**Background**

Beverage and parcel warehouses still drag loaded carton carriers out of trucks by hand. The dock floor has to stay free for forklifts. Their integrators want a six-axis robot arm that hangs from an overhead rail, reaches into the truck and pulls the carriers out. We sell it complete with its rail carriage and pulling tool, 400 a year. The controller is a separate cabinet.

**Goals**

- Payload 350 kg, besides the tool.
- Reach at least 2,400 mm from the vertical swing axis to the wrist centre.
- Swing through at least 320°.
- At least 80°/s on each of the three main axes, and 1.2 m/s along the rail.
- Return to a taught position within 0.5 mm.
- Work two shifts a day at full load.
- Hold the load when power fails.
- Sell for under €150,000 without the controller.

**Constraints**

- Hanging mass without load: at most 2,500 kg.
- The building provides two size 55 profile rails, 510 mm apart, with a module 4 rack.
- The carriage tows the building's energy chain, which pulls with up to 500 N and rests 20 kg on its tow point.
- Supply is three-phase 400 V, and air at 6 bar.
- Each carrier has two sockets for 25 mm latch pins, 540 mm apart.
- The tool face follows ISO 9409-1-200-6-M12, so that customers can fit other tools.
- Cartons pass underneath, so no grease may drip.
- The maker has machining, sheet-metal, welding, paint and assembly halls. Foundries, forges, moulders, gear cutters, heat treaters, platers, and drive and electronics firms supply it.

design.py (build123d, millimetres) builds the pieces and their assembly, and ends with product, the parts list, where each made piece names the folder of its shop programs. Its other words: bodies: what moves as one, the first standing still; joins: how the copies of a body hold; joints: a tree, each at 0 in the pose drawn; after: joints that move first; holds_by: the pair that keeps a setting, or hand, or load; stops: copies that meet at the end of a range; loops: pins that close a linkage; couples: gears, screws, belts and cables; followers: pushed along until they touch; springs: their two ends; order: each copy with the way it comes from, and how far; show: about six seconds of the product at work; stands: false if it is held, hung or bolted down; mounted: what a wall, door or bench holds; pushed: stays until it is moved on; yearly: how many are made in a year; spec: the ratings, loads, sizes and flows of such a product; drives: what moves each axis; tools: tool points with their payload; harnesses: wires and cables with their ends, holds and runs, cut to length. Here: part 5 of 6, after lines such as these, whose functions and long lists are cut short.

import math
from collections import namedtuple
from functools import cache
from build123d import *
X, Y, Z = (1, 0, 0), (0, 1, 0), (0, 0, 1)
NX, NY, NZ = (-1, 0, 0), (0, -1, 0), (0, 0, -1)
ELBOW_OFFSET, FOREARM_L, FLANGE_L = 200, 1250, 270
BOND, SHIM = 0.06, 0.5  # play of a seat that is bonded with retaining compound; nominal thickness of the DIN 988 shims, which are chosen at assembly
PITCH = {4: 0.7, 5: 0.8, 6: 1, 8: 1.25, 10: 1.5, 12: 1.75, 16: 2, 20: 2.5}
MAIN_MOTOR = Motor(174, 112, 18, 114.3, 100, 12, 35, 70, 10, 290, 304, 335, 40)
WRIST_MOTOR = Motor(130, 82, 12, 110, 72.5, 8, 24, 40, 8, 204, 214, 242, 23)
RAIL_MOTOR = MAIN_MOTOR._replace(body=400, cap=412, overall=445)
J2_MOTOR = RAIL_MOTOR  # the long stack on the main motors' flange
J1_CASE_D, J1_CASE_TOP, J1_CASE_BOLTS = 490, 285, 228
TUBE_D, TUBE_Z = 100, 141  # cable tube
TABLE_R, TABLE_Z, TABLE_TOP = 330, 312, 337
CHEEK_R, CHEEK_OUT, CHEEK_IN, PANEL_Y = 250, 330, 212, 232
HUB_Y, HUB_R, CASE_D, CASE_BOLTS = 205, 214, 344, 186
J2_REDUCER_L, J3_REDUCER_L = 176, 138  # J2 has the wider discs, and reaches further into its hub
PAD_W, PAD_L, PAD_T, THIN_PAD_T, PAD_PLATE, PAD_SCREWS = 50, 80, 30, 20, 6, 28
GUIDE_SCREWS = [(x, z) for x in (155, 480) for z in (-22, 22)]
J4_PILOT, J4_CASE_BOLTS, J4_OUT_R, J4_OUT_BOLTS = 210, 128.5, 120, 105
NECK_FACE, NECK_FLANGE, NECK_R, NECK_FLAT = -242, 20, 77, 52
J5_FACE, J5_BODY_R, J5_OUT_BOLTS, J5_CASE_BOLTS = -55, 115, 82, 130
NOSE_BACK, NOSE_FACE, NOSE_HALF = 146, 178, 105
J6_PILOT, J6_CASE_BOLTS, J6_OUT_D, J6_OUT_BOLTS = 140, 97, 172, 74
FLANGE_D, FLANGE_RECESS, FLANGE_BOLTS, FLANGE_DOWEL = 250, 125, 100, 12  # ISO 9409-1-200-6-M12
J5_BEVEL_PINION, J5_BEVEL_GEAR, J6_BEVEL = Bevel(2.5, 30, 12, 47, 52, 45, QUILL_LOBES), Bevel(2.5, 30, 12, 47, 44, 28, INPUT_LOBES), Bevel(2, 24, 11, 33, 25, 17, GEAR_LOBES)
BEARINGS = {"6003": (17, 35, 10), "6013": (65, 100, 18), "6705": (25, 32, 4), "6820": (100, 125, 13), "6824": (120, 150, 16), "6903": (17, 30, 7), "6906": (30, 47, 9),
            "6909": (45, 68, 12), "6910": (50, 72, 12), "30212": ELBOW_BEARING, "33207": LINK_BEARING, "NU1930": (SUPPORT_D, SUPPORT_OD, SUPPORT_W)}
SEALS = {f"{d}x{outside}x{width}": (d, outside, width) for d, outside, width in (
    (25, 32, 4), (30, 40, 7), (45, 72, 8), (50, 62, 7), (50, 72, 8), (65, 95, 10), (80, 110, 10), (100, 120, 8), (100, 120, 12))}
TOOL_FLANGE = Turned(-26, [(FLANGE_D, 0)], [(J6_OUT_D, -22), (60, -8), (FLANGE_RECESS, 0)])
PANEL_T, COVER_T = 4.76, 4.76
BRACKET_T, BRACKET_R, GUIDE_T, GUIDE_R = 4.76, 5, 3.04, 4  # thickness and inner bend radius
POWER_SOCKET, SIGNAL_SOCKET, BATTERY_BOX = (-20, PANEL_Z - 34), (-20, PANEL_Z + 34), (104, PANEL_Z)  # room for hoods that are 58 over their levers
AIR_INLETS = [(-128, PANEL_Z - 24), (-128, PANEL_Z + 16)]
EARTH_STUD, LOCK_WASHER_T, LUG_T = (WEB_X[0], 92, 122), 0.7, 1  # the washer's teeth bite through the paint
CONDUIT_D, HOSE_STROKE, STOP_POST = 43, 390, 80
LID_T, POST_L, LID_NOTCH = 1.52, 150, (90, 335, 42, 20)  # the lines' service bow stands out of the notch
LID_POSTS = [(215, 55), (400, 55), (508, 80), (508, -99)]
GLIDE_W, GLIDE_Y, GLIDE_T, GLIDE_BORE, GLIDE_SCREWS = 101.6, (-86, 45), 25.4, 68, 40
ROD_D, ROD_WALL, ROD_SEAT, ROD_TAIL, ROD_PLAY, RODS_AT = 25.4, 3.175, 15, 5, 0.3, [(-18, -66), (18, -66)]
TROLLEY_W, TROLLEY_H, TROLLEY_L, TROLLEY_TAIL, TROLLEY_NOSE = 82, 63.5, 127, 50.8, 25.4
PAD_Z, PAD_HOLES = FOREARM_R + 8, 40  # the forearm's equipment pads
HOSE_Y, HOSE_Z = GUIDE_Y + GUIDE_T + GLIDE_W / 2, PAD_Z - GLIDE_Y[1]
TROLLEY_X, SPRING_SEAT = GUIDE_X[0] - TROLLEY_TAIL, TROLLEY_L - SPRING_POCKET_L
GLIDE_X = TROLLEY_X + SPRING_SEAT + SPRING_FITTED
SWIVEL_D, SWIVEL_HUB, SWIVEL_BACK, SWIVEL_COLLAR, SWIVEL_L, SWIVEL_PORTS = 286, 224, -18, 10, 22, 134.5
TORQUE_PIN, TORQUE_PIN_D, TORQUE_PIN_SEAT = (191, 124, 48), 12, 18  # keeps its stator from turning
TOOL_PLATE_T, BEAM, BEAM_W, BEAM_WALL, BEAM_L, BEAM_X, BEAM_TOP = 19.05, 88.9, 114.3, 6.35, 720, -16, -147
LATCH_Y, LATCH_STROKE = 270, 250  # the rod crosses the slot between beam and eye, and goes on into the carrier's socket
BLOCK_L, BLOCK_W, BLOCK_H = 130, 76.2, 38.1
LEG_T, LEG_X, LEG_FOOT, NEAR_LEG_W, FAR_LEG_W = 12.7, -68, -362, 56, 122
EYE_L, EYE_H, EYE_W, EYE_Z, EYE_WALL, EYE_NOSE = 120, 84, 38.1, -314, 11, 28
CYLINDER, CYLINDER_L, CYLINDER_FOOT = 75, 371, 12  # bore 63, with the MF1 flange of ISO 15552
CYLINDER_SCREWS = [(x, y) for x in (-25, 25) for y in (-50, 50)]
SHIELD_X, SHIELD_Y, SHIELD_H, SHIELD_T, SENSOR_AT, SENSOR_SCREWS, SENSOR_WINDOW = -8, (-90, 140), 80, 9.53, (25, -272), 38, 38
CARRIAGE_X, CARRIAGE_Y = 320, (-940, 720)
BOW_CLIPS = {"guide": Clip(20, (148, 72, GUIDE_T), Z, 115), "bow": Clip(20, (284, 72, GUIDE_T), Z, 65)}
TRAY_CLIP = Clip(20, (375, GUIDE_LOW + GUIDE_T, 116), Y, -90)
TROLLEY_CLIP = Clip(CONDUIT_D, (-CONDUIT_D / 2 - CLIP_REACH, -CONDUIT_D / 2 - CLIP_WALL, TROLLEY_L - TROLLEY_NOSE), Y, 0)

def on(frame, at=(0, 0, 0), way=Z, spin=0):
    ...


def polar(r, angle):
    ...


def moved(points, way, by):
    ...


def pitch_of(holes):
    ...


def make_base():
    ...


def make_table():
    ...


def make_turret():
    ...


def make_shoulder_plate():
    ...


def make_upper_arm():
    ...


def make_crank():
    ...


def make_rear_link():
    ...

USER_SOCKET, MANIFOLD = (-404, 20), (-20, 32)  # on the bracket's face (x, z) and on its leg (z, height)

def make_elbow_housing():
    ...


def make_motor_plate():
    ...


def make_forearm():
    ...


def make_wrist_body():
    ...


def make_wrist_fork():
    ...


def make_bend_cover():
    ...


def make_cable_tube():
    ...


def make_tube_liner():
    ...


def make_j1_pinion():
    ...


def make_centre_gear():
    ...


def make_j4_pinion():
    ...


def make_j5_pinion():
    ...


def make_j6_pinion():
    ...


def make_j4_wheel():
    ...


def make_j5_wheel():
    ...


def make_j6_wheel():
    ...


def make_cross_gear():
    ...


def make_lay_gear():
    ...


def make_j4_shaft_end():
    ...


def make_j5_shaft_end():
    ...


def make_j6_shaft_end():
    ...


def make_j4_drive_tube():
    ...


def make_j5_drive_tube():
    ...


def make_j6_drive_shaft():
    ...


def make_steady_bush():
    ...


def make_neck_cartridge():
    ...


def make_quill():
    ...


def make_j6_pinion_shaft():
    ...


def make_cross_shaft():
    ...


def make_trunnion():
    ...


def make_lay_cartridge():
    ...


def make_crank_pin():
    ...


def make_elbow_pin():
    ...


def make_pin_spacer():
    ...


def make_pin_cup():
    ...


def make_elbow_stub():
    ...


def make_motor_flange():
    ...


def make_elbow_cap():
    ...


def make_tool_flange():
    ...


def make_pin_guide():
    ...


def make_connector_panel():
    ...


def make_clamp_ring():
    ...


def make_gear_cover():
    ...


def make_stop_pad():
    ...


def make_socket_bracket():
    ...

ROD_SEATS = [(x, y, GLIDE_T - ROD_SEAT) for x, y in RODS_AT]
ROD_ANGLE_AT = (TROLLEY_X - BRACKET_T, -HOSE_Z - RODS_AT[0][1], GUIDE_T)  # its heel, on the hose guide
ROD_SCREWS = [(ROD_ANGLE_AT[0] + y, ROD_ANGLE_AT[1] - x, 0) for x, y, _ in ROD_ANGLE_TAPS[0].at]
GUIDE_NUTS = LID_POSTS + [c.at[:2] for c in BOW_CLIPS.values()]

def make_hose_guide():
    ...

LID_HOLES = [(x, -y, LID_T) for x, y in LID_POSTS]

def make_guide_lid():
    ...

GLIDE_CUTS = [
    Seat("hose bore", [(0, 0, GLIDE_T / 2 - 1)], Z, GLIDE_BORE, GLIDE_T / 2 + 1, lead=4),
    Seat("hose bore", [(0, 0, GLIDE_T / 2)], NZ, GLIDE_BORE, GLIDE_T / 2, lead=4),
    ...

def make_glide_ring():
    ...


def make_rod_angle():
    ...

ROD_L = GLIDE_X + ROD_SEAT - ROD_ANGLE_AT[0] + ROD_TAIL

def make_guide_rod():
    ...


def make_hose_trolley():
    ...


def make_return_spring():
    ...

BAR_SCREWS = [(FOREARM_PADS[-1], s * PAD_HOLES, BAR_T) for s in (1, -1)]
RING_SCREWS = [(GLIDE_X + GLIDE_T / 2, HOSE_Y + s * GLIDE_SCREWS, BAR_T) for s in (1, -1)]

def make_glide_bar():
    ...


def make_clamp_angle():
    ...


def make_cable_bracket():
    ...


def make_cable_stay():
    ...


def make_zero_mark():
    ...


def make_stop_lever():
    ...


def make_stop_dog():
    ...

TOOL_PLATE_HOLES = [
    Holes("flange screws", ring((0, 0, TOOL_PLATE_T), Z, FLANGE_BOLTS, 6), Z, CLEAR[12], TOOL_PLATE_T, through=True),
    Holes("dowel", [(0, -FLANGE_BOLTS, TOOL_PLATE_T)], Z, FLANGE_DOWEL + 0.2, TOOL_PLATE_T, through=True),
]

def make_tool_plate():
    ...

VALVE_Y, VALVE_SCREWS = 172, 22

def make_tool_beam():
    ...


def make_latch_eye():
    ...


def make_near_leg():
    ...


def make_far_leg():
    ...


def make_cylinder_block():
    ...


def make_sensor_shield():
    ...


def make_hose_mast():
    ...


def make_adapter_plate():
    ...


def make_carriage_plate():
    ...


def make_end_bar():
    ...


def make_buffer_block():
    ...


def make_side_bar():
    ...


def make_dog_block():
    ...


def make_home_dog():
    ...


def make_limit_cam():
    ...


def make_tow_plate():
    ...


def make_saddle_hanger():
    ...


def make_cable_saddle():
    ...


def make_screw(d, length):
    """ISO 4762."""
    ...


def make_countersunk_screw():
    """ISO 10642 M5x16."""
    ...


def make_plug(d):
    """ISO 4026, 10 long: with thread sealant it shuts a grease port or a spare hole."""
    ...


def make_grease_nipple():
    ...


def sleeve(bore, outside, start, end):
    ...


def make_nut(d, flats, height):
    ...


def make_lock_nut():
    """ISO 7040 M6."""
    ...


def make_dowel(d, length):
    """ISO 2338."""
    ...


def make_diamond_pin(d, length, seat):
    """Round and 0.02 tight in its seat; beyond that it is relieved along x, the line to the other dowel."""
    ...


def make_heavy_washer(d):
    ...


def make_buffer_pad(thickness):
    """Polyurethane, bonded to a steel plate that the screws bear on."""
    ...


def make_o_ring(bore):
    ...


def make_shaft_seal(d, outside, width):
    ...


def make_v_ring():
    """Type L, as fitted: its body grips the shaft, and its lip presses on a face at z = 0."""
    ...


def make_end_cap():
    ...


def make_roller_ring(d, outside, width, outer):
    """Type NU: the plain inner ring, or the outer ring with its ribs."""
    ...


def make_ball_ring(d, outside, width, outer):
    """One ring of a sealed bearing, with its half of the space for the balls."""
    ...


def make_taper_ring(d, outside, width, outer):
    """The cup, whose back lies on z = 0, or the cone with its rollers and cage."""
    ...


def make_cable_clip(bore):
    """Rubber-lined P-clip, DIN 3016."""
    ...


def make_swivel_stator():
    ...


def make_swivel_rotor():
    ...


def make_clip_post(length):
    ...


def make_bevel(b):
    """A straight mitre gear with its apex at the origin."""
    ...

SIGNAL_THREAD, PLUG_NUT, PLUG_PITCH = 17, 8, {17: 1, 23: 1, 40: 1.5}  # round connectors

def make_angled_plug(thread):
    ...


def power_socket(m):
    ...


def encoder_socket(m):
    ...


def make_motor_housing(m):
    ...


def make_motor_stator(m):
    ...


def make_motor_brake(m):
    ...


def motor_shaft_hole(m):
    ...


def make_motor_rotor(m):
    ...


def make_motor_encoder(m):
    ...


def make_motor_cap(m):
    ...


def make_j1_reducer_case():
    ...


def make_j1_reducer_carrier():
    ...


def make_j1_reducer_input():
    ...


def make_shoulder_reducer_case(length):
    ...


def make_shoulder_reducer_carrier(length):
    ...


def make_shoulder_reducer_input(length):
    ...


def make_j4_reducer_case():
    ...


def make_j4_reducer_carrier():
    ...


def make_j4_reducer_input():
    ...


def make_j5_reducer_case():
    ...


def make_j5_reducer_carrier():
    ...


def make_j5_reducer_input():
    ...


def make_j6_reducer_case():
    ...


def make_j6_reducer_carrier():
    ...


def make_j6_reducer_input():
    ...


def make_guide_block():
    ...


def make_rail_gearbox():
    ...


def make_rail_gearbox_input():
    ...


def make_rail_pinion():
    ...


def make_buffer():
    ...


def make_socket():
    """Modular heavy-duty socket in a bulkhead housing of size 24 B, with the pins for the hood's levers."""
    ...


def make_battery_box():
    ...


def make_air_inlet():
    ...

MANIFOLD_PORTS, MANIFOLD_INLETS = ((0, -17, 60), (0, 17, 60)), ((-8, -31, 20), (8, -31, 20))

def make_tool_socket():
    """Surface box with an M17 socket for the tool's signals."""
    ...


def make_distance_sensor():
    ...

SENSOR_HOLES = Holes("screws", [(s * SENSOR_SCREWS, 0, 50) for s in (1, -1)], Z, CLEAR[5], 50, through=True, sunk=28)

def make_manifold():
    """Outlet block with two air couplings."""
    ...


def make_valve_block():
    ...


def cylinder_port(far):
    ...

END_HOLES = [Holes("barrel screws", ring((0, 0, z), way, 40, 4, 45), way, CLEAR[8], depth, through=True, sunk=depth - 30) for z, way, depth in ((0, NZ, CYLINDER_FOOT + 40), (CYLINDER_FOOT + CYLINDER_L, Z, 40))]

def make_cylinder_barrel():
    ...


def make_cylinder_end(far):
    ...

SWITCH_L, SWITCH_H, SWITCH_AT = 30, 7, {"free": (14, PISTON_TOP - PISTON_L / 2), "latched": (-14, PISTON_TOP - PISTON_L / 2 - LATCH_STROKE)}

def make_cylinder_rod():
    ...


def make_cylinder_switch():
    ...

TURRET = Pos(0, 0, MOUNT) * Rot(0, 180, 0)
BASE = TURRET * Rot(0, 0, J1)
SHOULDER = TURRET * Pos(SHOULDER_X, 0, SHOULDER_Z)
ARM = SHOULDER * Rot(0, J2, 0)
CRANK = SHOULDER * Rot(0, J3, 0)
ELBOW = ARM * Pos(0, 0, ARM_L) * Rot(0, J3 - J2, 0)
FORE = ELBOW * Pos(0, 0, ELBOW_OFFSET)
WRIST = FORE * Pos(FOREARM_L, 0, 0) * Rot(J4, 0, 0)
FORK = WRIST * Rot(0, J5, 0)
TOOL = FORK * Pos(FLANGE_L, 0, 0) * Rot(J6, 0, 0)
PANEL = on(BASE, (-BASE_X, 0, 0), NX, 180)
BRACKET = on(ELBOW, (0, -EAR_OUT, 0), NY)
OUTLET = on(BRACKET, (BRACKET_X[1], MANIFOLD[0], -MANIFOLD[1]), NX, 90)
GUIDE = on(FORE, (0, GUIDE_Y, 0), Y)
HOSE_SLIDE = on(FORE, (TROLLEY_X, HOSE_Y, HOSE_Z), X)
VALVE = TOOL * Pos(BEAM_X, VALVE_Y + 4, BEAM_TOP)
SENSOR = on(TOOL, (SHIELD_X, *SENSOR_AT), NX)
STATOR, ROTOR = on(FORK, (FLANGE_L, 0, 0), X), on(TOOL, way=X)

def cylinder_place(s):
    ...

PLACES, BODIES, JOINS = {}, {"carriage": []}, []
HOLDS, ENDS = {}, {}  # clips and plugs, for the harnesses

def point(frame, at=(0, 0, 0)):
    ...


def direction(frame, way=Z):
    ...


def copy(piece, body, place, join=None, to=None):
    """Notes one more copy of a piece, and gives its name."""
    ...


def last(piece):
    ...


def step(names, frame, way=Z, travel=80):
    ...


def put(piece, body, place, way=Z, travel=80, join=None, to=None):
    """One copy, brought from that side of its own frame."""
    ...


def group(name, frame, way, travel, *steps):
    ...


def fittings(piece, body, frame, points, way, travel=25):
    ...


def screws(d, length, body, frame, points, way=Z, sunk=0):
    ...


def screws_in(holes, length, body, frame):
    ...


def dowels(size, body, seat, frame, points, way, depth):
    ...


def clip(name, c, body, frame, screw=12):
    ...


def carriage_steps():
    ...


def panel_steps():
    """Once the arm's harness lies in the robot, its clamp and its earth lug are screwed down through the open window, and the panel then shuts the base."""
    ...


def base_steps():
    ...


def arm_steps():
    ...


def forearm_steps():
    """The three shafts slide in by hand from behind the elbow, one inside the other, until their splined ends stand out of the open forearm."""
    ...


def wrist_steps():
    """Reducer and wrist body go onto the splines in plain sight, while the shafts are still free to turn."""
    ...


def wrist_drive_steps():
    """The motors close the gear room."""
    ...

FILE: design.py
def dress_pack_steps():
    """The slide is built on the bench, and a strap holds its springs until the rods are in their angle."""
    front, bar = on(HOSE_SLIDE, (0, 0, GLIDE_X + GLIDE_T - TROLLEY_X), NZ, 180), FORE * Pos(0, 0, PAD_Z)
    return [
        *group("hose guide", GUIDE, Z, 80,
               put("Hose guide", "elbow", GUIDE),
               *[s for name, c in {**BOW_CLIPS, "tray": TRAY_CLIP}.items() for s in clip(name, c, "elbow", GUIDE)],
               fittings("Lock nut", "elbow", GUIDE, moved([TRAY_CLIP.at], NY, GUIDE_T), NY),
               put("Rod angle", "elbow", on(GUIDE, ROD_ANGLE_AT, Z, -90)), screws(6, 10, "elbow", GUIDE, ROD_SCREWS, NZ),
               fittings("Lid post", "elbow", GUIDE, [(*p, GUIDE_T) for p in LID_POSTS], Z),
               fittings("Lock nut", "elbow", GUIDE, [(*p, 0) for p in GUIDE_NUTS], NZ)),
        screws(6, 12, "elbow", GUIDE, [(*p, GUIDE_T) for p in GUIDE_SCREWS]),
        put("Glide bar", "elbow", bar), screws(10, 20, "elbow", bar, BAR_SCREWS),
        {"group": "hose slide", "steps": [
            {"put": [copy("Glide ring", "elbow", front)]}, fittings(f"Clip post {STOP_POST}", "elbow", front, GLIDE_CUTS[3].at, Z),
            *[put("Guide rod", "elbow", front * Pos(p), Z, 30, "glue", "Glide ring-1") for p in ROD_SEATS],
            fittings("Return spring", "elbow", front, [(*p, GLIDE_T) for p in RODS_AT[::-1]], Z, ROD_L),
            put("Hose trolley", "hose trolley", HOSE_SLIDE, NZ, TROLLEY_L + 30), *clip("trolley", TROLLEY_CLIP, "hose trolley", HOSE_SLIDE, 20)]},
        {"put": ["@hose slide"], "path": [direction(FORE, (ROD_SEAT + 5, 0, 0)), direction(FORE, (0, 200, 0))]},
        screws(8, 25, "elbow", bar, RING_SCREWS),
    ]


def lid_steps():
    lid = on(GUIDE, (0, 0, GUIDE_T + POST_L + LID_T), NZ)
    return [put("Guide lid", "elbow", lid, NZ, 160), screws(6, 10, "elbow", lid, moved(LID_HOLES, NZ, LID_T), NZ)]


def tool_steps():
    back, beam = ROTOR * Pos(0, 0, SWIVEL_L), TOOL * Pos(BEAM_X, 0, BEAM_TOP - BEAM / 2)
    frame = [put("Tool beam", "tool", beam), put("Tool plate", "tool", back, Y, 40, "weld", "Tool beam-1")]  # MIG fillet welds
    for s, leg in ((1, "Near leg"), (-1, "Far leg")):
        frame += [put("Cylinder block", "tool", TOOL * Pos(BEAM_X, s * LATCH_Y, BEAM_TOP), Z, 40, "weld", "Tool beam-1"),
                  put(leg, "tool", on(TOOL, (LEG_X, s * LATCH_Y, 0), X), NY, 40, "weld", "Tool beam-1"),
                  put("Latch eye", "tool", on(TOOL, (LEG_X + LEG_T, s * LATCH_Y + EYE_W / 2, EYE_Z), NY), X, 40, "weld", last(leg))]
    frame.append(put("Sensor shield", "tool", on(TOOL, (SHIELD_X, 0, 0), X), NY, 40, "weld", "Tool beam-1"))
    steps = [*dowels("12x100", "fork", "Wrist fork-1", FORK, [TORQUE_PIN], X, TORQUE_PIN_SEAT),
             step([copy("Swivel stator", "fork", STATOR), copy("Swivel rotor", "tool", ROTOR)], ROTOR),
             put("Dowel", "tool", back * Pos(0, -FLANGE_BOLTS, -16), Z, 40, "press", "Swivel rotor-1"),
             *group("tool frame", TOOL, X, 200, *frame), screws_in(TOOL_PLATE_HOLES[0], 60, "tool", back),
             {"put": [copy("Valve block", "tool", VALVE)], "path": [direction(VALVE, (0, 0, BLOCK_H + 5)), direction(VALVE, (0, 200, 0))]},
             screws(6, 16, "tool", VALVE, [(s * VALVE_SCREWS, 0, 10) for s in (1, -1)])]
    for s, body in ((1, "near pin"), (-1, "far pin")):
        place = cylinder_place(s)
        switches = [copy("Cylinder switch", "tool", on(place, (CYLINDER / 2 - 1, *at), X)) for at in SWITCH_AT.values()]
        steps += [put("Pin guide", "tool", place * Pos(0, 0, -BLOCK_H - BEAM), Z, 150),
                  *group(body, place, Z, 200,
                         step([copy(f"Cylinder {part}", "tool", place) for part in ("barrel", "head", "end cap")] + switches + [copy("Cylinder rod", body, place)], place),
                         *[screws_in(f, 50, "tool", place) for f in END_HOLES]),
                  screws(8, 25, "tool", place, [(x, y, CYLINDER_FOOT) for x, y in CYLINDER_SCREWS])]
    return steps + [
        put("Distance sensor", "tool", SENSOR, Z, 30),
        screws_in(SENSOR_HOLES, 30, "tool", SENSOR),
    ]


def mark_steps():
    """A pair of marks across each axis is bonded on, tick to tick, while the mastering fixture holds the axis at zero.
    They find the motor's turn again, and the encoder the place within it."""
    pairs = [  # axis, angle, draft of the faces; then for each side: body, copy, frame, radius, place along the axis
        (Z, -80, 0, ("carriage", "J1 reducer case-1", BASE, J1_CASE_D / 2, J1_CASE_TOP - 8), ("turret", "Table-1", TURRET, TABLE_R, TABLE_Z + 6)),
        (NY, 0, 1, ("turret", "Turret-1", SHOULDER, CHEEK_R + 1.2, CHEEK_IN + 6), ("arm", "Upper arm-1", ARM, HUB_R - 2.8, HUB_Y - 6)),
        (Y, -38, 1, ("turret", "Turret-1", SHOULDER, CHEEK_R + 1.2, CHEEK_IN + 6), ("crank", "Crank-1", CRANK, HUB_R - 2.8, HUB_Y - 6)),
        (X, 180, 0, ("elbow", "J4 reducer case-1", FORE, J4_OUT_R + 1, FOREARM_L + NECK_FACE - 26), ("wrist", "J4 reducer carrier-1", WRIST, J4_OUT_R, NECK_FACE - 14)),
        (NY, -60, 0, ("wrist", "Wrist body-1", WRIST, J5_BODY_R, -J5_FACE - 6), ("fork", "J5 reducer case-1", FORK, J5_BODY_R, 8 - J5_FACE)),
        (X, 90, 0, ("fork", "J6 reducer case-1", FORK, 89, NOSE_FACE + 46), ("tool", "J6 reducer carrier-1", TOOL, J6_OUT_D / 2, TOOL_FLANGE.start - 5.5)),
    ]
    return [put("Zero mark", body, on(frame, way=axis, spin=angle) * Pos(r, 0, level) * Rot(0, 90 - draft, 0), Z, 15, "glue", seat)
            for axis, angle, draft, *sides in pairs for body, seat, frame, r, level in sides]


ORDER = carriage_steps() + base_steps() + arm_steps() + forearm_steps() + wrist_steps() + wrist_drive_steps() + panel_steps() + mark_steps() + dress_pack_steps() + tool_steps() + lid_steps()
JOINS += [[f"{a}-1", f"{b}-1", "glue"] for a, b in (("Motor flange", "J2 reducer carrier"), ("Motor plate", "Elbow housing"), ("Forearm", "Elbow housing"), ("Trunnion", "Wrist body"), ("Neck cartridge", "Wrist body"), ("Gear cover", "Wrist fork"))]


# ================================================================ wiring
# The controller stands in its own cabinet, with the fuses, the amplifiers, the brake outputs and the stop circuit that cuts them. It plugs into the base's panel.
#   400 V three-phase, an amplifier for each axis: power socket to J1, J3 (25 A at stall, 61 A for seconds, 6 mm2, M40), J2 (33 A, 61 A, 10 mm2, M40) and J4, J5, J6 (9 A, 18 A, 1.5 mm2, M23)
#   protective earth: a core to each motor's housing, and a wire to the base
#   24 V brakes, 1.2 A each: two more cores of each motor cable
#   5 V encoders, 0.3 A each, and their serial pairs: signal socket to each encoder; the battery box keeps their counts with 6 V
#   24 V for the tool's valves (RO1, RO2), distance sensor (RI1) and four cylinder switches (RI2 to RI5), 0.3 A: signal socket to the tool socket on the elbow
#   air at 6 bar: two inlets to the outlet block on the elbow; without current each latch valve feeds its cylinder's end cap, which keeps the pin out
#   the rail motor's two cables (33 A, 10 mm2, M40) go on into the rail's energy chain
# J1, J2 and J3 are fed by loose, fine-stranded single cores. The other motor cables and the encoder cables are torsion cables for 360 degrees a metre each way.
# All run greased, in two braids, through J1's lined tube and straight on to the cable brackets. The clips are closed on them untwisted, with J1 in the middle of its range.
AXES = ("J1", "J2", "J3", "J4", "J5", "J6")
ENCODER_CORES = (("5V", "red", 0.3), ("0V", "black", 0.3), ("SD", "green", 0.02), ("SDn", "yellow", 0.02), ("RQ", "grey", 0.02), ("RQn", "pink", 0.02))
BATTERY_CORES = (("BAT 6V", "brown", 0.01), ("BAT 0V", "white", 0.01))
TOOL_CORES = (("24V", "brown", 0.3), ("0V", "blue", 0.3), ("RI1", "black", 0.02), ("RO1", "white", 0.1), ("RO2", "grey", 0.1),
              ("RI2", "pink", 0.02), ("RI3", "violet", 0.02), ("RI4", "green", 0.02), ("RI5", "yellow", 0.02))
POWER_PINS = {23: ("1", "2", "6", "3", "4", "5"), 40: ("U", "V", "W", "PE", "+", "-")}  # of U, V, W, earth and the brake; the M23's third place is its earth contact


def via(frame, *points):
    return [point(frame, p) for p in points]


def lead(name, unit, frame, at, out, by="lead", **more):
    ENDS[name] = {"on": unit, "by": by, "at": point(frame, at), "out": direction(frame, out), "fitted_in_place": True, **more}


def breakout(name, frame, at, along):
    HOLDS[name] = {"at": point(frame, at), "along": direction(frame, along)}


def cores(rows, first=1, far=1, prefix=""):
    return [[prefix + net, str(first + k), str(far + k), colour, amps] for k, (net, colour, amps) in enumerate(rows)]


def cable(kind, d, start, end, wires=None, **more):
    return {"kind": kind, "d": d, "from": start, "to": end, **({"cores": wires} if wires else {}), **more}


def motor_cores(joint, k, m, amps, power="", brake="1 mm2 "):
    """power, brake: the wire of those cores, where it isn't the cable's own."""
    rows = (("U", power + "brown", amps), ("V", power + "black", amps), ("W", power + "grey", amps), ("PE", power + "green-yellow", 0), ("BK+", brake + "red", 1.2), ("BK-", brake + "white", 1.2))
    return [[net, near, pin, *rest] for (net, near, _, *rest), pin in zip(cores(rows, 6 * k + 1, 1, joint + " "), POWER_PINS[m.plug])]


def motor_wires(joint, k, m, amps, size):
    rows = motor_cores(joint, k, m, amps, f"{size} mm2 PTFE flex 600 V ", "1 mm2 PTFE flex 600 V ")
    return [[net, f"power.{near}", f"{joint} power.{pin}", *rest] for net, near, pin, *rest in rows]


def motor_cable(joint, k, m, amps, size, d, power):
    return cable(f"4x{size} + 2x1 ETFE screened torsion robot cable", d, power, f"{joint} power", motor_cores(joint, k, m, amps))


def encoder_cable(joint, k, signal):
    return cable("8x0.25 screened twisted-pair torsion robot cable", 6.8, signal, f"{joint} encoder", cores(ENCODER_CORES, 6 * k + 1, 1, joint + " ") + cores(BATTERY_CORES, 37, 7))


def covered(cover, *route):
    return {"via": list(route), "cover": cover}


def harness(name, runs, cables, **more):
    stops = {stop for run in runs for stop in (run["via"] if isinstance(run, dict) else run) if isinstance(stop, str)}
    ends, holds = ({stop: place for stop, place in known.items() if stop in stops} for known in (ENDS, HOLDS))
    return {"name": name, "ends": ends, "holds": holds, "runs": runs, "cables": cables, **more}


def arm_harness():
    lead("power", "Socket-1", PANEL, (*POWER_SOCKET, PANEL_T), NZ)
    lead("signal", "Socket-2", PANEL, (*SIGNAL_SOCKET, PANEL_T), NZ)
    lead("battery", "Battery box-1", PANEL, (*BATTERY_BOX, PANEL_T), NZ, "JST XH 2")
    lead("earth", "Earth lock washer-1", BASE, *moved([EARTH_STUD], NX, LOCK_WASHER_T), NZ, "ring M6", row=direction(BASE, NX))
    lead("tool socket", "Tool socket-1", BRACKET * Pos(*USER_SOCKET, BRACKET_T), (0, 31, 18), Y)
    for k in (1, 2):
        lead(f"air in {k}", f"Air inlet-{k}", PANEL, (*AIR_INLETS[k - 1], PANEL_T - 22), NZ, "fitting")
        lead(f"air out {k}", "Outlet block-1", OUTLET, MANIFOLD_INLETS[k - 1], NY, "fitting")
    for joint, s, m in (("J2", -1, J2_MOTOR), ("J3", 1, MAIN_MOTOR)):
        breakout(joint, TURRET, (200, s * (CHEEK_OUT + m.body - 110), 845), (0.5, s * 0.87, 0))
    breakout("elbow near", ELBOW, (-255, -60, 86), NY)
    tube = lambda x, y: via(BASE, (-45 + x, y, 65)) + via(TURRET, (x, y, TUBE_Z + 10), (x, y, 280), (x, y, 410))
    runs = [
        covered("ties", "power", 540, *via(BASE, (-205, 18, 34), (-140, -45, 30), (-200, -110, 45), (-255, -50, 72), (-200, 2, 68)), "base"),  # a service loop
        covered("ties", "signal", 220, "base"), ["battery", 265, *via(BASE, (-225, -75, 75), (-185, 0, 50)), "base"], ["air in 1", 225, "base"], ["air in 2", 235, "base"],
        ["earth", 255, *via(BASE, (-125, 92, 62), (-180, 70, 48), (-185, 15, 45)), "base"],
        covered("braid", "base", 840, *tube(4, -16), *via(TURRET, (5, -55, 500), (5, -100, 600)), "near bracket"),
        covered("braid", "base", 778, *tube(-10, 24), *via(TURRET, (8, 60, 500), (13, 108, 600)), "far bracket"),
        covered("braid", "far bracket", 290, *via(TURRET, (5, 132, 752), (-22, 174, 760), (-42, 198, 690)), "far cheek",
                375, *via(TURRET, (-62, 185, 520), (-130, 145, 480), (-205, 75, 495)), "skirt"),
        covered("sleeve", "skirt", 540, *via(TURRET, (-205, -70, 515), (-190, -60, 590), (-260, -50, 610), (-290, -120, 605)), "J1 power"),
        ["skirt", 325, *via(TURRET, (-236, -62, 545), (-238, -82, 640), (-222, -100, 715)), "J1 encoder"],
        covered("sleeve", "near bracket", 610, *via(TURRET, (10, -130, 762), (28, -185, 797), (42, -228, 805), (65, -300, 815), (115, -400, 825), (160, -510, 835)), "J2"),
        covered("sleeve", "far bracket", 503, *via(TURRET, (16, 136, 762), (30, 185, 797), (42, 228, 805), (65, 300, 815), (122, 380, 825)), "J3"),
        *[run for joint in ("J2", "J3") for run in (covered("sleeve", joint, 135, f"{joint} power"), [joint, 220, f"{joint} encoder"])],
        covered("braid", "near bracket", 385, *via(TURRET, (20, -120, 755), (65, -152, 772), (105, -180, 725), (113, -190, 660), (135, -194, 612)), "turret"),
        covered("grey braid", "turret", 860, *via(TURRET, (270, -190, 565), (350, -180, 575), (385, -150, 660), (315, -105, 722), (205, -68, 785), (145, -65, 900)), "hub"),
        covered("grey braid", "hub", 366, *via(ARM, (-217, -65, 80), (-170, -64, 158), (-108, -64, 215)), "arm back",
                700, *via(ARM, (-88, -58, 400), (-30, -25, 475), (45, 45, 520), (65, 120, 580), (45, 190, 700)), "arm"),
        covered("braid", "arm", 400, *via(ARM, (30, 215, 950), (-35, 220, 1050)), "elbow"),
        ["elbow", 510, *via(ELBOW, (-200, 190, 200), (-210, 130, 330), (-235, 50, 395)), "J4 power"],
        ["elbow", 495, *via(ELBOW, (-215, 190, 190), (-300, 140, 300), (-385, 90, 358)), "J4 encoder"],
        ["elbow", 220, *via(ELBOW, (-225, 190, 145)), "J5 power"],
        ["elbow", 415, *via(ELBOW, (-230, 190, 175), (-320, 160, 250), (-385, 143, 252)), "J5 encoder"],
        covered("ties", "elbow", 365, *via(ELBOW, (-205, 190, 92), (-250, 125, 86), (-255, 30, 86)), "elbow near"),
        ["elbow near", 170, *via(ELBOW, (-270, -150, 98)), "J6 power"],
        ["elbow near", 240, *via(ELBOW, (-295, -125, 88), (-375, -138, 90)), "J6 encoder"],
        ["elbow near", 260, *via(ELBOW, (-285, -150, 86), (-365, -171, 96)), "tool socket"],
        *[["elbow near", 330, *via(ELBOW, (-310, y, 82), (-430, y, 80)), f"air out {k}"] for k, y in ((1, -126), (2, -110))],
    ]
    wires = motor_wires("J1", 0, MAIN_MOTOR, 25, 6) + motor_wires("J2", 1, J2_MOTOR, 33, 10) + motor_wires("J3", 2, MAIN_MOTOR, 25, 6)
    cables = [
        *[motor_cable(joint, k, WRIST_MOTOR, 9, 1.5, 10, "power") for k, joint in enumerate(AXES[3:], 3)],
        *[encoder_cable(joint, k, "signal") for k, joint in enumerate(AXES)],
        cable("9x0.25 screened robot cable", 7, "signal", "tool socket", cores(TOOL_CORES, 39)),
        cable("6 mm2 flexible wire", 5, "power", "earth", [["PE", "37", "1", "green-yellow", 0]]),
        cable("2x0.25 cable", 4, "battery", "signal", cores(BATTERY_CORES, 1, 37)),
        *[cable("PU hose 8x6", 8, f"air in {k}", f"air out {k}") for k in (1, 2)]]
    return harness("Arm", runs, cables, wires=wires, after="@harness clamp")


def rail_harness():
    for name, y in (("chain power", 0), ("chain signal", 16)):
        ENDS[name] = {"by": "open", "at": point(BASE, (CARRIAGE_X, -560 + y, 0)), "out": direction(BASE, NX)}
    return harness("Rail motor", [
        ["Rail power", 400, *via(BASE, (125, -735, 250), (145, -750, 90)), "carriage", 225, "chain power"],
        ["Rail encoder", 645, *via(BASE, (100, -810, 470), (155, -770, 410), (155, -750, 250), (152, -750, 90)), "carriage", 235, "chain signal"],
    ], [motor_cable("Rail", 0, RAIL_MOTOR, 33, 10, 16, "chain power"), encoder_cable("Rail", 0, "chain signal")])

def supply_harnesses():
    """From the elbow to the feed-through, and from there to the valves."""
    kinds = {"signals": ("9x0.25 screened robot cable", 7, "lead"), "air 1": ("PU hose 8x6 yellow", 8, "fitting"), "air 2": ("PU hose 8x6 blue", 8, "fitting")}
    line = lambda name, start, end: cable(*kinds[name][:2], start, end, cores(TOOL_CORES) if name == "signals" else None)
    feeds = []
    for k, (name, (_, _, by)) in enumerate(kinds.items()):
        lead(f"stator {name}", "Swivel stator-1", STATOR, (*polar(SWIVEL_PORTS, -40 - 7 * k), SWIVEL_BACK), NZ, by)
        lead(f"rotor {name}", "Swivel rotor-1", ROTOR * Rot(0, 0, 14 + 8 * k), (SWIVEL_D / 2, 0, (SWIVEL_COLLAR + SWIVEL_L) / 2), X, by)
        lead(f"valve {name}", "Valve block-1", VALVE, ((-20, -40), (-20, -25), (-33, -32))[k] + (34,), Z, by)
        way = via(TOOL, (-10 - 5 * k, *polar(205, 12 + 7 * k)), (-40 - 3 * k, 175, -10 + 15 * k))
        feeds.append(harness(f"Tool feed, {name}", [[f"rotor {name}", 240 + 12 * k, *way, f"valve {name}"]], [line(name, f"rotor {name}", f"valve {name}")]))
    for k in (1, 2):
        lead(f"outlet {k}", "Outlet block-1", OUTLET, MANIFOLD_PORTS[k - 1], Z, "fitting")
    breakout("loop", ELBOW, (-290, -215, 163), X)
    HOLDS["post"] = {"tie": "Lid post-2", "at": point(GUIDE, (LID_POSTS[1][0], LID_POSTS[1][1] + 14, 112)), "along": direction(GUIDE, (0.8, 0, 0.6))}
    slack = [(400, HOSE_Y, HOSE_Z), (GLIDE_X, HOSE_Y, HOSE_Z), (760, 160, 80), (850, 200, 150), (940, 270, 215), (1030, 350, 225), (1110, 405, 160), (1175, 415, 50), (1235, 365, -65), (1295, 290, -145)]
    dress = harness("Tool supply", [
        *[[f"outlet {k}", 385 + 45 * k, *via(ELBOW, (-548 - 8 * k, -135, 35), (-510 - 8 * k, -175, 115), (-445, -215, 150 + 9 * k)), "loop"] for k in (1, 2)],
        ["tool plug", 170, *via(ELBOW, (-362, -210, 120)), "loop"],
        covered("sleeve", "loop", 840, *via(ELBOW, (-230, -195, 135), (-200, -135, 88), (-198, 0, 86), (-195, 125, 88), (-130, 175, 135), (-30, 170, 155), (55, 130, 150)), "guide",
                158, "bow", 165, "post", 255, *via(FORE, (445, 226, -45), (465, 230, 20), (435, 230, 85)), "tray",
                390, *via(FORE, (150, 230, 98), (102, 190, 74)), "trolley"),
        covered("conduit 32", "trolley", 1760, *via(FORE, *slack), "mast", 258, *via(FORK, (128, 275, -95), (128, 230, -165)), "conduit end"),
        *[["conduit end", 180, f"stator {name}"] for name in kinds],
    ], [line(name, start, f"stator {name}") for name, start in zip(kinds, ("tool plug", "outlet 1", "outlet 2"))], after="Distance sensor-1")
    return [dress, *feeds]


def tool_harnesses():
    hoses = []
    for name, s, far, side, z, length, way in (("near lift", 1, False, -1, 60, 180, [(-85, 185, -85), (-112, 235, -80)]),
                                               ("near drop", 1, True, -1, 95, 380, [(-75, 190, -25), (-85, 245, 100), (-105, 268, 215)]),
                                               ("far lift", -1, False, 1, 30, 640, [(56, 140, -117), (56, -130, -117), (-30, -185, -100), (-108, -225, -82)]),
                                               ("far drop", -1, True, 1, 45, 925, [(58, 140, -102), (58, -130, -100), (40, -300, 20), (-60, -335, 140), (-108, -295, 235)])):
        lead(f"{name} valve", "Valve block-1", VALVE, (side * 14, 0, z), (side, 0, 0), "fitting")
        lead(f"{name} port", f"Cylinder {'end cap' if far else 'head'}-{1 if s > 0 else 2}", cylinder_place(s), cylinder_port(far), NX, "fitting")
        hoses.append(harness(f"Hose, {name}", [[f"{name} valve", length, *via(TOOL, *way), f"{name} port"]], [cable("PU hose 6x4 white", 6, f"{name} valve", f"{name} port")]))
    lead("sensor input", "Valve block-1", VALVE, (14, 12, 70), X)
    lead("sensor", "Distance sensor-1", SENSOR, (-62, 0, 25), NX)
    coil = [(-37 + x, 202 + 1.1 * k, -38 + z) for k in range(20) for x, z in [polar(45, 45 * k + 45)]]  # the spare length
    sensor = harness("Sensor", [{"via": ["sensor input", 1212, *via(TOOL, (20, 192, -62), *coil, (-92, 200, -130), (-85, 100, -175), (-80, -15, -212), (-65, -90, -255), (-38, -70, -272)), "sensor"], "dressed": True}],
                     [cable("3x0.25 yellow sensor cable", 5, "sensor input", "sensor", cores(TOOL_CORES[:3]))])
    switches = []
    for k, (name, s, length, way) in enumerate((("near", 1, 190, [(40, 235, -70)]), ("far", -1, 595, [(48, -225, -80), (64, -120, -82), (64, 120, -82)]))):
        place, tape, plug = cylinder_place(s), f"{name} barrel", f"{name} input"
        lead(plug, "Valve block-1", VALVE, (14, 12 * s, 95), X)
        HOLDS[tape] = {"by": "tape", "on": f"Cylinder barrel-{k + 1}", "at": point(place, (CYLINDER / 2 + 2.5, 0, 170)), "along": direction(place)}
        runs, cables = [[tape, length, *via(TOOL, *way), plug]], []
        for n, (state, (y, z)) in enumerate(SWITCH_AT.items()):
            end = f"{name} {state}"
            lead(end, f"Cylinder switch-{2 * k + n + 1}", place, (CYLINDER / 2 - 1 + SWITCH_H / 2, y, z + (n - 0.5) * SWITCH_L), Z if n else NZ)
            runs.append([end, 145 + 40 * n, *via(place, *[(CYLINDER / 2 + 6, -42, 170), (CYLINDER / 2 + 6, -21, 205)] * n), tape])
            cables.append(cable("2x0.14 yellow sensor cable", 3, plug, end, cores([("24V", "brown", 0.02), (f"RI{2 * k + n + 2}", "blue", 0.02)], 2 * n + 1)))
        switches.append(harness(f"Switches, {name}", runs, cables))
    return [*hoses, sensor, *switches]


HARNESSES = [arm_harness(), rail_harness(), *supply_harnesses(), *tool_harnesses()]


def placed(piece, shape):
    return [place * shape for place in PLACES[piece]]


if __name__ == "__main__":
    assembly = Compound(children=[
        *placed("Carriage plate", make_carriage_plate()),  # Carriage plate
        *placed("Guide block", make_guide_block()),  # Guide block
        *placed("Adapter plate", make_adapter_plate()),  # Adapter plate
        *placed("End bar", make_end_bar()),  # End bar
        *placed("Dowel 16x60", make_dowel(16, 60)),  # Dowel 16x60
        *placed("Heavy washer M12", make_heavy_washer(12)),  # Heavy washer M12
        *placed("Heavy washer M20", make_heavy_washer(20)),  # Heavy washer M20
        *placed("Rail gearbox", make_rail_gearbox()),  # Rail gearbox
        *placed("Rail pinion", make_rail_pinion()),  # Rail pinion
        *placed("Rail gearbox input", make_rail_gearbox_input()),  # Rail gearbox input
        *placed("Rail motor housing", make_motor_housing(RAIL_MOTOR)),  # Rail motor housing
        *placed("Rail motor stator", make_motor_stator(RAIL_MOTOR)),  # Rail motor stator
        *placed("Rail motor rotor", make_motor_rotor(RAIL_MOTOR)),  # Rail motor rotor
        *placed("Rail motor brake", make_motor_brake(RAIL_MOTOR)),  # Rail motor brake
        *placed("Rail motor encoder", make_motor_encoder(RAIL_MOTOR)),  # Rail motor encoder
        *placed("Rail motor cap", make_motor_cap(RAIL_MOTOR)),  # Rail motor cap
        *placed("Plug M23", make_angled_plug(23)),  # Plug M23
        *placed("Plug M40", make_angled_plug(40)),  # Plug M40
        *placed("Plug M17", make_angled_plug(17)),  # Plug M17
        *placed("Tool plug", make_angled_plug(17)),  # Tool plug
        *placed("Buffer block", make_buffer_block()),  # Buffer block
        *placed("Side bar", make_side_bar()),  # Side bar
        *placed("Dog block", make_dog_block()),  # Dog block
        *placed("Home dog", make_home_dog()),  # Home dog
        *placed("Limit cam", make_limit_cam()),  # Limit cam
        *placed("Tow plate", make_tow_plate()),  # Tow plate
        *placed("Saddle hanger", make_saddle_hanger()),  # Saddle hanger
        *placed("Cable saddle", make_cable_saddle()),  # Cable saddle
        *placed("Buffer", make_buffer()),  # Buffer
        *placed("Base", make_base()),  # Base
        *placed("Earth lock washer", sleeve(6.4, 11, 0, LOCK_WASHER_T)),  # Earth lock washer
        *placed("Earth screw", make_screw(6, 12)),  # Earth screw
        *placed("Cable tube", make_cable_tube()),  # Cable tube
        *placed("Tube liner", make_tube_liner()),  # Tube liner
        *placed("Clamp angle", make_clamp_angle()),  # Clamp angle
        *placed("Stop lever", make_stop_lever()),  # Stop lever
        *placed("Stop dog", make_stop_dog()),  # Stop dog
        *placed("Connector panel", make_connector_panel()),  # Connector panel
        *placed("Socket", make_socket()),  # Socket
        *placed("Battery box", make_battery_box()),  # Battery box
        *placed("Air inlet", make_air_inlet()),  # Air inlet
        *placed("Bulkhead nut", make_nut(12, 18, 6)),  # Bulkhead nut
        *placed("J1 reducer case", make_j1_reducer_case()),  # J1 reducer case
        *placed("J1 reducer carrier", make_j1_reducer_carrier()),  # J1 reducer carrier
        *placed("J1 reducer input", make_j1_reducer_input()),  # J1 reducer input
        *placed("Centre gear", make_centre_gear()),  # Centre gear
        *placed("Table", make_table()),  # Table
        *placed("Grease nipple", make_grease_nipple()),  # Grease nipple
        *placed("Turret", make_turret()),  # Turret
        *placed("Main motor housing", make_motor_housing(MAIN_MOTOR)),  # Main motor housing
        *placed("Main motor stator", make_motor_stator(MAIN_MOTOR)),  # Main motor stator
        *placed("Main motor brake", make_motor_brake(MAIN_MOTOR)),  # Main motor brake
        *placed("Main motor encoder", make_motor_encoder(MAIN_MOTOR)),  # Main motor encoder
        *placed("Main motor cap", make_motor_cap(MAIN_MOTOR)),  # Main motor cap
        *placed("Main motor rotor", make_motor_rotor(MAIN_MOTOR)),  # Main motor rotor
        *placed("J1 pinion", make_j1_pinion()),  # J1 pinion
        *placed("Cable bracket", make_cable_bracket()),  # Cable bracket
        *placed("Buffer pad 30", make_buffer_pad(PAD_T)),  # Buffer pad 30
        *placed("Buffer pad 20", make_buffer_pad(THIN_PAD_T)),  # Buffer pad 20
        *placed("Upper arm", make_upper_arm()),  # Upper arm
        *placed("Shim 60x75", sleeve(60, 75, 0, SHIM)),  # Shim 60x75
        *placed("Clamp ring", make_clamp_ring()),  # Clamp ring
        *placed("Crank", make_crank()),  # Crank
        *placed("J2 reducer case", make_shoulder_reducer_case(J2_REDUCER_L)),  # J2 reducer case
        *placed("J2 reducer carrier", make_shoulder_reducer_carrier(J2_REDUCER_L)),  # J2 reducer carrier
        *placed("J2 reducer input", make_shoulder_reducer_input(J2_REDUCER_L)),  # J2 reducer input
        *placed("J2 motor housing", make_motor_housing(J2_MOTOR)),  # J2 motor housing
        *placed("J2 motor stator", make_motor_stator(J2_MOTOR)),  # J2 motor stator
        *placed("J2 motor brake", make_motor_brake(J2_MOTOR)),  # J2 motor brake
        *placed("J2 motor encoder", make_motor_encoder(J2_MOTOR)),  # J2 motor encoder
        *placed("J2 motor cap", make_motor_cap(J2_MOTOR)),  # J2 motor cap
        *placed("J2 motor rotor", make_motor_rotor(J2_MOTOR)),  # J2 motor rotor
        *placed("Shoulder reducer case", make_shoulder_reducer_case(J3_REDUCER_L)),  # Shoulder reducer case
        *placed("Shoulder reducer carrier", make_shoulder_reducer_carrier(J3_REDUCER_L)),  # Shoulder reducer carrier
        *placed("Shoulder plate", make_shoulder_plate()),  # Shoulder plate
        *placed("Motor flange", make_motor_flange()),  # Motor flange
        *placed("Cable stay", make_cable_stay()),  # Cable stay
        *placed("Washer M10", sleeve(10.5, 20, 0, 2)),  # Washer M10
        *placed("Shoulder reducer input", make_shoulder_reducer_input(J3_REDUCER_L)),  # Shoulder reducer input
        *placed("Elbow housing", make_elbow_housing()),  # Elbow housing
        *placed("Elbow stub", make_elbow_stub()),  # Elbow stub
        *placed("Elbow cap", make_elbow_cap()),  # Elbow cap
        *placed("Rear link", make_rear_link()),  # Rear link
        *placed("Pin spacer", make_pin_spacer()),  # Pin spacer
        *placed("Crank pin", make_crank_pin()),  # Crank pin
        *placed("Pin cup", make_pin_cup()),  # Pin cup
        *placed("Elbow pin", make_elbow_pin()),  # Elbow pin
        *placed("Forearm", make_forearm()),  # Forearm
        *placed("Washer M12", sleeve(13, 24, 0, 2.5)),  # Washer M12
        *placed("J4 reducer case", make_j4_reducer_case()),  # J4 reducer case
        *placed("J4 reducer carrier", make_j4_reducer_carrier()),  # J4 reducer carrier
        *placed("J4 reducer input", make_j4_reducer_input()),  # J4 reducer input
        *placed("Wrist body", make_wrist_body()),  # Wrist body
        *placed("Stop pad", make_stop_pad()),  # Stop pad
        *placed("Countersunk screw", make_countersunk_screw()),  # Countersunk screw
        *placed("Steady bush", make_steady_bush()),  # Steady bush
        *placed("Neck cartridge", make_neck_cartridge()),  # Neck cartridge
        *placed("Quill", make_quill()),  # Quill
        *placed("J6 pinion shaft", make_j6_pinion_shaft()),  # J6 pinion shaft
        *placed("Shim 45x55", sleeve(45, 55, 0, SHIM)),  # Shim 45x55
        *placed("J5 mitre pinion", make_bevel(J5_BEVEL_PINION)),  # J5 mitre pinion
        *placed("Shim 17x24", sleeve(17, 24, 0, SHIM)),  # Shim 17x24
        *placed("J6 mitre gear", make_bevel(J6_BEVEL)),  # J6 mitre gear
        *placed("Washer 24", sleeve(6.4, 24, 0, 2)),  # Washer 24
        *placed("Wrist fork", make_wrist_fork()),  # Wrist fork
        *placed("J5 reducer case", make_j5_reducer_case()),  # J5 reducer case
        *placed("J5 reducer carrier", make_j5_reducer_carrier()),  # J5 reducer carrier
        *placed("J5 reducer input", make_j5_reducer_input()),  # J5 reducer input
        *placed("Shim 28x40", sleeve(28, 40, 0, SHIM)),  # Shim 28x40
        *placed("J5 mitre gear", make_bevel(J5_BEVEL_GEAR)),  # J5 mitre gear
        *placed("Washer 34", sleeve(6.4, 34, 0, 2)),  # Washer 34
        *placed("Bend cover", make_bend_cover()),  # Bend cover
        *placed("Trunnion", make_trunnion()),  # Trunnion
        *placed("Cross shaft", make_cross_shaft()),  # Cross shaft
        *placed("Lay cartridge", make_lay_cartridge()),  # Lay cartridge
        *placed("Cross gear", make_cross_gear()),  # Cross gear
        *placed("Lay gear", make_lay_gear()),  # Lay gear
        *placed("Gear cover", make_gear_cover()),  # Gear cover
        *placed("J6 reducer case", make_j6_reducer_case()),  # J6 reducer case
        *placed("J6 reducer carrier", make_j6_reducer_carrier()),  # J6 reducer carrier
        *placed("J6 reducer input", make_j6_reducer_input()),  # J6 reducer input
        *placed("Tool flange", make_tool_flange()),  # Tool flange
        *placed("Dowel", make_dowel(12, 30)),  # Dowel
        *placed("Dowel 8x24", make_dowel(8, 24)),  # Dowel 8x24
        *placed("Diamond pin 8x24", make_diamond_pin(8, 24, (1.5, 13.5))),  # Diamond pin 8x24
        *placed("Diamond pin 16x80", make_diamond_pin(16, 80, (24, 59))),  # Diamond pin 16x80
        *placed("Dowel 12x100", make_dowel(12, 100)),  # Dowel 12x100
        *placed("Dowel 16x80", make_dowel(16, 80)),  # Dowel 16x80
        *placed("Dowel 20x50", make_dowel(20, 50)),  # Dowel 20x50
        *placed("Zero mark", make_zero_mark()),  # Zero mark
        *placed("J4 drive tube", make_j4_drive_tube()),  # J4 drive tube
        *placed("J4 shaft end", make_j4_shaft_end()),  # J4 shaft end
        *placed("J4 wheel", make_j4_wheel()),  # J4 wheel
        *placed("J5 drive tube", make_j5_drive_tube()),  # J5 drive tube
        *placed("J5 shaft end", make_j5_shaft_end()),  # J5 shaft end
        *placed("J5 wheel", make_j5_wheel()),  # J5 wheel
        *placed("J6 drive shaft", make_j6_drive_shaft()),  # J6 drive shaft
        *placed("J6 shaft end", make_j6_shaft_end()),  # J6 shaft end
        *placed("J6 wheel", make_j6_wheel()),  # J6 wheel
        *placed("Motor plate", make_motor_plate()),  # Motor plate
        *placed("Shim 37x47", sleeve(37, 47, 0, SHIM)),  # Shim 37x47
        *placed("Wrist motor housing", make_motor_housing(WRIST_MOTOR)),  # Wrist motor housing
        *placed("Wrist motor stator", make_motor_stator(WRIST_MOTOR)),  # Wrist motor stator
        *placed("Wrist motor brake", make_motor_brake(WRIST_MOTOR)),  # Wrist motor brake
        *placed("Wrist motor encoder", make_motor_encoder(WRIST_MOTOR)),  # Wrist motor encoder
        *placed("Wrist motor cap", make_motor_cap(WRIST_MOTOR)),  # Wrist motor cap
        *placed("Wrist motor rotor", make_motor_rotor(WRIST_MOTOR)),  # Wrist motor rotor
        *placed("J4 pinion", make_j4_pinion()),  # J4 pinion
        *placed("J5 pinion", make_j5_pinion()),  # J5 pinion
        *placed("J6 pinion", make_j6_pinion()),  # J6 pinion
        *placed("Socket bracket", make_socket_bracket()),  # Socket bracket
        *placed("Tool socket", make_tool_socket()),  # Tool socket
        *placed("Outlet block", make_manifold()),  # Outlet block
        *placed("Hose guide", make_hose_guide()),  # Hose guide
        *placed("Guide lid", make_guide_lid()),  # Guide lid
        *placed("Lid post", make_clip_post(POST_L)),  # Lid post
        *placed("Glide ring", make_glide_ring()),  # Glide ring
        *placed("Rod angle", make_rod_angle()),  # Rod angle
        *placed("Hose trolley", make_hose_trolley()),  # Hose trolley
        *placed("Glide bar", make_glide_bar()),  # Glide bar
        *placed("Guide rod", make_guide_rod()),  # Guide rod
        *placed("Return spring", make_return_spring()),  # Return spring
        *placed("Swivel stator", make_swivel_stator()),  # Swivel stator
        *placed("Swivel rotor", make_swivel_rotor()),  # Swivel rotor
        *placed("Lock nut", make_lock_nut()),  # Lock nut
        *placed("Tool beam", make_tool_beam()),  # Tool beam
        *placed("Tool plate", make_tool_plate()),  # Tool plate
        *placed("Cylinder block", make_cylinder_block()),  # Cylinder block
        *placed("Near leg", make_near_leg()),  # Near leg
        *placed("Far leg", make_far_leg()),  # Far leg
        *placed("Latch eye", make_latch_eye()),  # Latch eye
        *placed("Sensor shield", make_sensor_shield()),  # Sensor shield
        *placed("Cylinder barrel", make_cylinder_barrel()),  # Cylinder barrel
        *placed("Cylinder head", make_cylinder_end(False)),  # Cylinder head
        *placed("Cylinder end cap", make_cylinder_end(True)),  # Cylinder end cap
        *placed("Cylinder rod", make_cylinder_rod()),  # Cylinder rod
        *placed("Pin guide", make_pin_guide()),  # Pin guide
        *placed("Cylinder switch", make_cylinder_switch()),  # Cylinder switch
        *placed("Valve block", make_valve_block()),  # Valve block
        *placed("Hose mast", make_hose_mast()),  # Hose mast
        *placed("Distance sensor", make_distance_sensor()),  # Distance sensor
        *placed("Bearing 6003 inner ring", make_ball_ring(*BEARINGS["6003"], False)),  # Bearing 6003 inner ring
        *placed("Bearing 6003 outer ring", make_ball_ring(*BEARINGS["6003"], True)),  # Bearing 6003 outer ring
        *placed("Bearing 6013 inner ring", make_ball_ring(*BEARINGS["6013"], False)),  # Bearing 6013 inner ring
        *placed("Bearing 6013 outer ring", make_ball_ring(*BEARINGS["6013"], True)),  # Bearing 6013 outer ring
        *placed("Bearing 6705 inner ring", make_ball_ring(*BEARINGS["6705"], False)),  # Bearing 6705 inner ring
        *placed("Bearing 6705 outer ring", make_ball_ring(*BEARINGS["6705"], True)),  # Bearing 6705 outer ring
        *placed("Bearing 6820 inner ring", make_ball_ring(*BEARINGS["6820"], False)),  # Bearing 6820 inner ring
        *placed("Bearing 6820 outer ring", make_ball_ring(*BEARINGS["6820"], True)),  # Bearing 6820 outer ring
        *placed("Bearing 6824 inner ring", make_ball_ring(*BEARINGS["6824"], False)),  # Bearing 6824 inner ring
        *placed("Bearing 6824 outer ring", make_ball_ring(*BEARINGS["6824"], True)),  # Bearing 6824 outer ring
        *placed("Bearing 6903 inner ring", make_ball_ring(*BEARINGS["6903"], False)),  # Bearing 6903 inner ring
        *placed("Bearing 6903 outer ring", make_ball_ring(*BEARINGS["6903"], True)),  # Bearing 6903 outer ring
        *placed("Bearing 6906 inner ring", make_ball_ring(*BEARINGS["6906"], False)),  # Bearing 6906 inner ring
        *placed("Bearing 6906 outer ring", make_ball_ring(*BEARINGS["6906"], True)),  # Bearing 6906 outer ring
        *placed("Bearing 6909 inner ring", make_ball_ring(*BEARINGS["6909"], False)),  # Bearing 6909 inner ring
        *placed("Bearing 6909 outer ring", make_ball_ring(*BEARINGS["6909"], True)),  # Bearing 6909 outer ring
        *placed("Bearing 6910 inner ring", make_ball_ring(*BEARINGS["6910"], False)),  # Bearing 6910 inner ring
        *placed("Bearing 6910 outer ring", make_ball_ring(*BEARINGS["6910"], True)),  # Bearing 6910 outer ring
        *placed("Bearing 30212 inner ring", make_taper_ring(*BEARINGS["30212"], False)),  # Bearing 30212 inner ring
        *placed("Bearing 30212 outer ring", make_taper_ring(*BEARINGS["30212"], True)),  # Bearing 30212 outer ring
        *placed("Bearing 33207 inner ring", make_taper_ring(*BEARINGS["33207"], False)),  # Bearing 33207 inner ring
        *placed("Bearing 33207 outer ring", make_taper_ring(*BEARINGS["33207"], True)),  # Bearing 33207 outer ring
        *placed("Bearing NU1930 inner ring", make_roller_ring(*BEARINGS["NU1930"], False)),  # Bearing NU1930 inner ring
        *placed("Bearing NU1930 outer ring", make_roller_ring(*BEARINGS["NU1930"], True)),  # Bearing NU1930 outer ring
        *placed("Blanking plug M10", make_plug(10)),  # Blanking plug M10
        *placed("Blanking plug M16", make_plug(16)),  # Blanking plug M16
        *placed("Cable clip 13", make_cable_clip(13)),  # Cable clip 13
        *placed("Cable clip 20", make_cable_clip(20)),  # Cable clip 20
        *placed("Cable clip 30", make_cable_clip(30)),  # Cable clip 30
        *placed("Cable clip 36", make_cable_clip(36)),  # Cable clip 36
        *placed("Cable clip 43", make_cable_clip(43)),  # Cable clip 43
        *placed("Clip post 30", make_clip_post(30)),  # Clip post 30
        *placed("Clip post 80", make_clip_post(80)),  # Clip post 80
        *placed("O-ring 110", make_o_ring(110)),  # O-ring 110
        *placed("O-ring 114", make_o_ring(114)),  # O-ring 114
        *placed("O-ring 118", make_o_ring(118)),  # O-ring 118
        *placed("O-ring 150", make_o_ring(150)),  # O-ring 150
        *placed("O-ring 184", make_o_ring(184)),  # O-ring 184
        *placed("O-ring 220", make_o_ring(220)),  # O-ring 220
        *placed("O-ring 236", make_o_ring(236)),  # O-ring 236
        *placed("O-ring 250", make_o_ring(250)),  # O-ring 250
        *placed("O-ring 290", make_o_ring(290)),  # O-ring 290
        *placed("O-ring 348", make_o_ring(348)),  # O-ring 348
        *placed("O-ring 420", make_o_ring(420)),  # O-ring 420
        *placed("Screw M4x10", make_screw(4, 10)),  # Screw M4x10
        *placed("Screw M5x12", make_screw(5, 12)),  # Screw M5x12
        *placed("Screw M5x30", make_screw(5, 30)),  # Screw M5x30
        *placed("Screw M6x10", make_screw(6, 10)),  # Screw M6x10
        *placed("Screw M6x12", make_screw(6, 12)),  # Screw M6x12
        *placed("Screw M6x16", make_screw(6, 16)),  # Screw M6x16
        *placed("Screw M6x20", make_screw(6, 20)),  # Screw M6x20
        *placed("Screw M6x30", make_screw(6, 30)),  # Screw M6x30
        *placed("Screw M8x20", make_screw(8, 20)),  # Screw M8x20
        *placed("Screw M8x25", make_screw(8, 25)),  # Screw M8x25
        *placed("Screw M8x30", make_screw(8, 30)),  # Screw M8x30
        *placed("Screw M8x35", make_screw(8, 35)),  # Screw M8x35
        *placed("Screw M8x40", make_screw(8, 40)),  # Screw M8x40
        *placed("Screw M8x45", make_screw(8, 45)),  # Screw M8x45
        *placed("Screw M8x50", make_screw(8, 50)),  # Screw M8x50
        *placed("Screw M8x55", make_screw(8, 55)),  # Screw M8x55
        *placed("Screw M10x20", make_screw(10, 20)),  # Screw M10x20
        *placed("Screw M10x25", make_screw(10, 25)),  # Screw M10x25
        *placed("Screw M10x35", make_screw(10, 35)),  # Screw M10x35
        *placed("Screw M10x90", make_screw(10, 90)),  # Screw M10x90
        *placed("Screw M12x30", make_screw(12, 30)),  # Screw M12x30
        *placed("Screw M12x35", make_screw(12, 35)),  # Screw M12x35
        *placed("Screw M12x40", make_screw(12, 40)),  # Screw M12x40
        *placed("Screw M12x45", make_screw(12, 45)),  # Screw M12x45
        *placed("Screw M12x60", make_screw(12, 60)),  # Screw M12x60
        *placed("Screw M12x65", make_screw(12, 65)),  # Screw M12x65
        *placed("Screw M16x25", make_screw(16, 25)),  # Screw M16x25
        *placed("Screw M16x40", make_screw(16, 40)),  # Screw M16x40
        *placed("Screw M16x55", make_screw(16, 55)),  # Screw M16x55
        *placed("Screw M16x60", make_screw(16, 60)),  # Screw M16x60
        *placed("Screw M16x70", make_screw(16, 70)),  # Screw M16x70
        *placed("Screw M16x110", make_screw(16, 110)),  # Screw M16x110
        *placed("Screw M20x65", make_screw(20, 65)),  # Screw M20x65
        *placed("Screw M20x80", make_screw(20, 80)),  # Screw M20x80
        *placed("V-ring", make_v_ring()),  # V-ring
        *placed("End cap", make_end_cap()),  # End cap
        *placed("Seal 25x32x4", make_shaft_seal(*SEALS["25x32x4"])),  # Seal 25x32x4
        *placed("Seal 30x40x7", make_shaft_seal(*SEALS["30x40x7"])),  # Seal 30x40x7
        *placed("Seal 45x72x8", make_shaft_seal(*SEALS["45x72x8"])),  # Seal 45x72x8
        *placed("Seal 50x62x7", make_shaft_seal(*SEALS["50x62x7"])),  # Seal 50x62x7
        *placed("Seal 50x72x8", make_shaft_seal(*SEALS["50x72x8"])),  # Seal 50x72x8
        *placed("Seal 65x95x10", make_shaft_seal(*SEALS["65x95x10"])),  # Seal 65x95x10
        *placed("Seal 80x110x10", make_shaft_seal(*SEALS["80x110x10"])),  # Seal 80x110x10
        *placed("Seal 100x120x8", make_shaft_seal(*SEALS["100x120x8"])),  # Seal 100x120x8
        *placed("Seal 100x120x12", make_shaft_seal(*SEALS["100x120x12"])),  # Seal 100x120x12
    ])

# ================================================================ product
YELLOW, ORANGE, GREY, BLACK, RED = "#e6c428 paint", "#d8562a paint", "#3c3b39 paint", "#1c1b1c paint", "#a82c3c plastic"
IRON, GEAR_STEEL, SHAFT_STEEL, MILD_STEEL, ALUMINIUM = "ductile iron", "case-hardening steel 16MnCr5", "alloy steel 42CrMo4", "mild steel S235", "aluminium 6061-T6"


def made(material, finish, *names):
    return {name: {"folder": name.lower().replace(" ", "_"), "material": material, "finish": finish} for name in names}


def threads(taps):
    return [{"male": False, "d": f.d, "pitch": pitch_of(f), "from": p, "to": q} for f in taps for p, q in zip(f.at, moved(f.at, f.way, -f.depth))]


def stud(d, start, end, fine=0):
    return [{"male": True, "d": d, "pitch": fine or PITCH[d], "from": [0, 0, start], "to": [0, 0, end]}]


def connector(d, mouth, way, male=True):
    return [{"male": male, "d": d, "pitch": PLUG_PITCH[d], "from": mouth, "to": moved([mouth], way, -PLUG_NUT)[0]}]


def bought(name, material, finish, grams=None, threads=None):
    return {"bought": name, "material": material, "finish": finish, **({"grams": grams} if grams else {}), **({"threads": threads} if threads else {})}


def servo(kind, name, m, grams):
    looks = {"housing": ("aluminium", BLACK), "stator": ("steel and copper", "copper"), "rotor": ("steel", "bright steel"), "brake": ("steel", "blackened steel"),
             "encoder": ("FR4 and glass", "green plastic"), "cap": ("PA6-GF30", RED)}
    taps = {"rotor": threads([motor_shaft_hole(m)]), "housing": connector(m.plug, power_socket(m), X), "cap": connector(SIGNAL_THREAD, encoder_socket(m), X)}
    return {f"{kind} motor {part}": bought(name, *looks[part], g, taps.get(part)) for part, g in grams.items()}


def reducer(kind, name, grams, carrier=(), shaft=()):
    return {f"{kind} reducer {part}": bought(name, "alloy steel", finish, g, threads(taps))
            for part, finish, g, taps in zip(("case", "carrier", "input"), (BLACK, BLACK, "ground steel"), grams, ((), carrier, shaft))}


def hinge(name, parent, body, frame, way=Z, at=(0, 0, 0), travel=None):
    return {"name": name, "type": "hinge", "on": parent, "moves": body, "at": point(frame, at), "axis": direction(frame, way), **({"range": travel} if travel else {})}


def geared(follows, drive, ratio, *between, **more):
    return {"follows": follows, "drive": drive, "ratio": ratio, "between": list(between), **more}


def drive(joint, kind, number, rated, peak, speed, **more):
    return {"joint": joint, "by": [f"{kind} motor stator-{number}", f"{kind} motor rotor-{number}"], "rated": rated, "peak": peak, "speed": speed, "brake": True, **more}
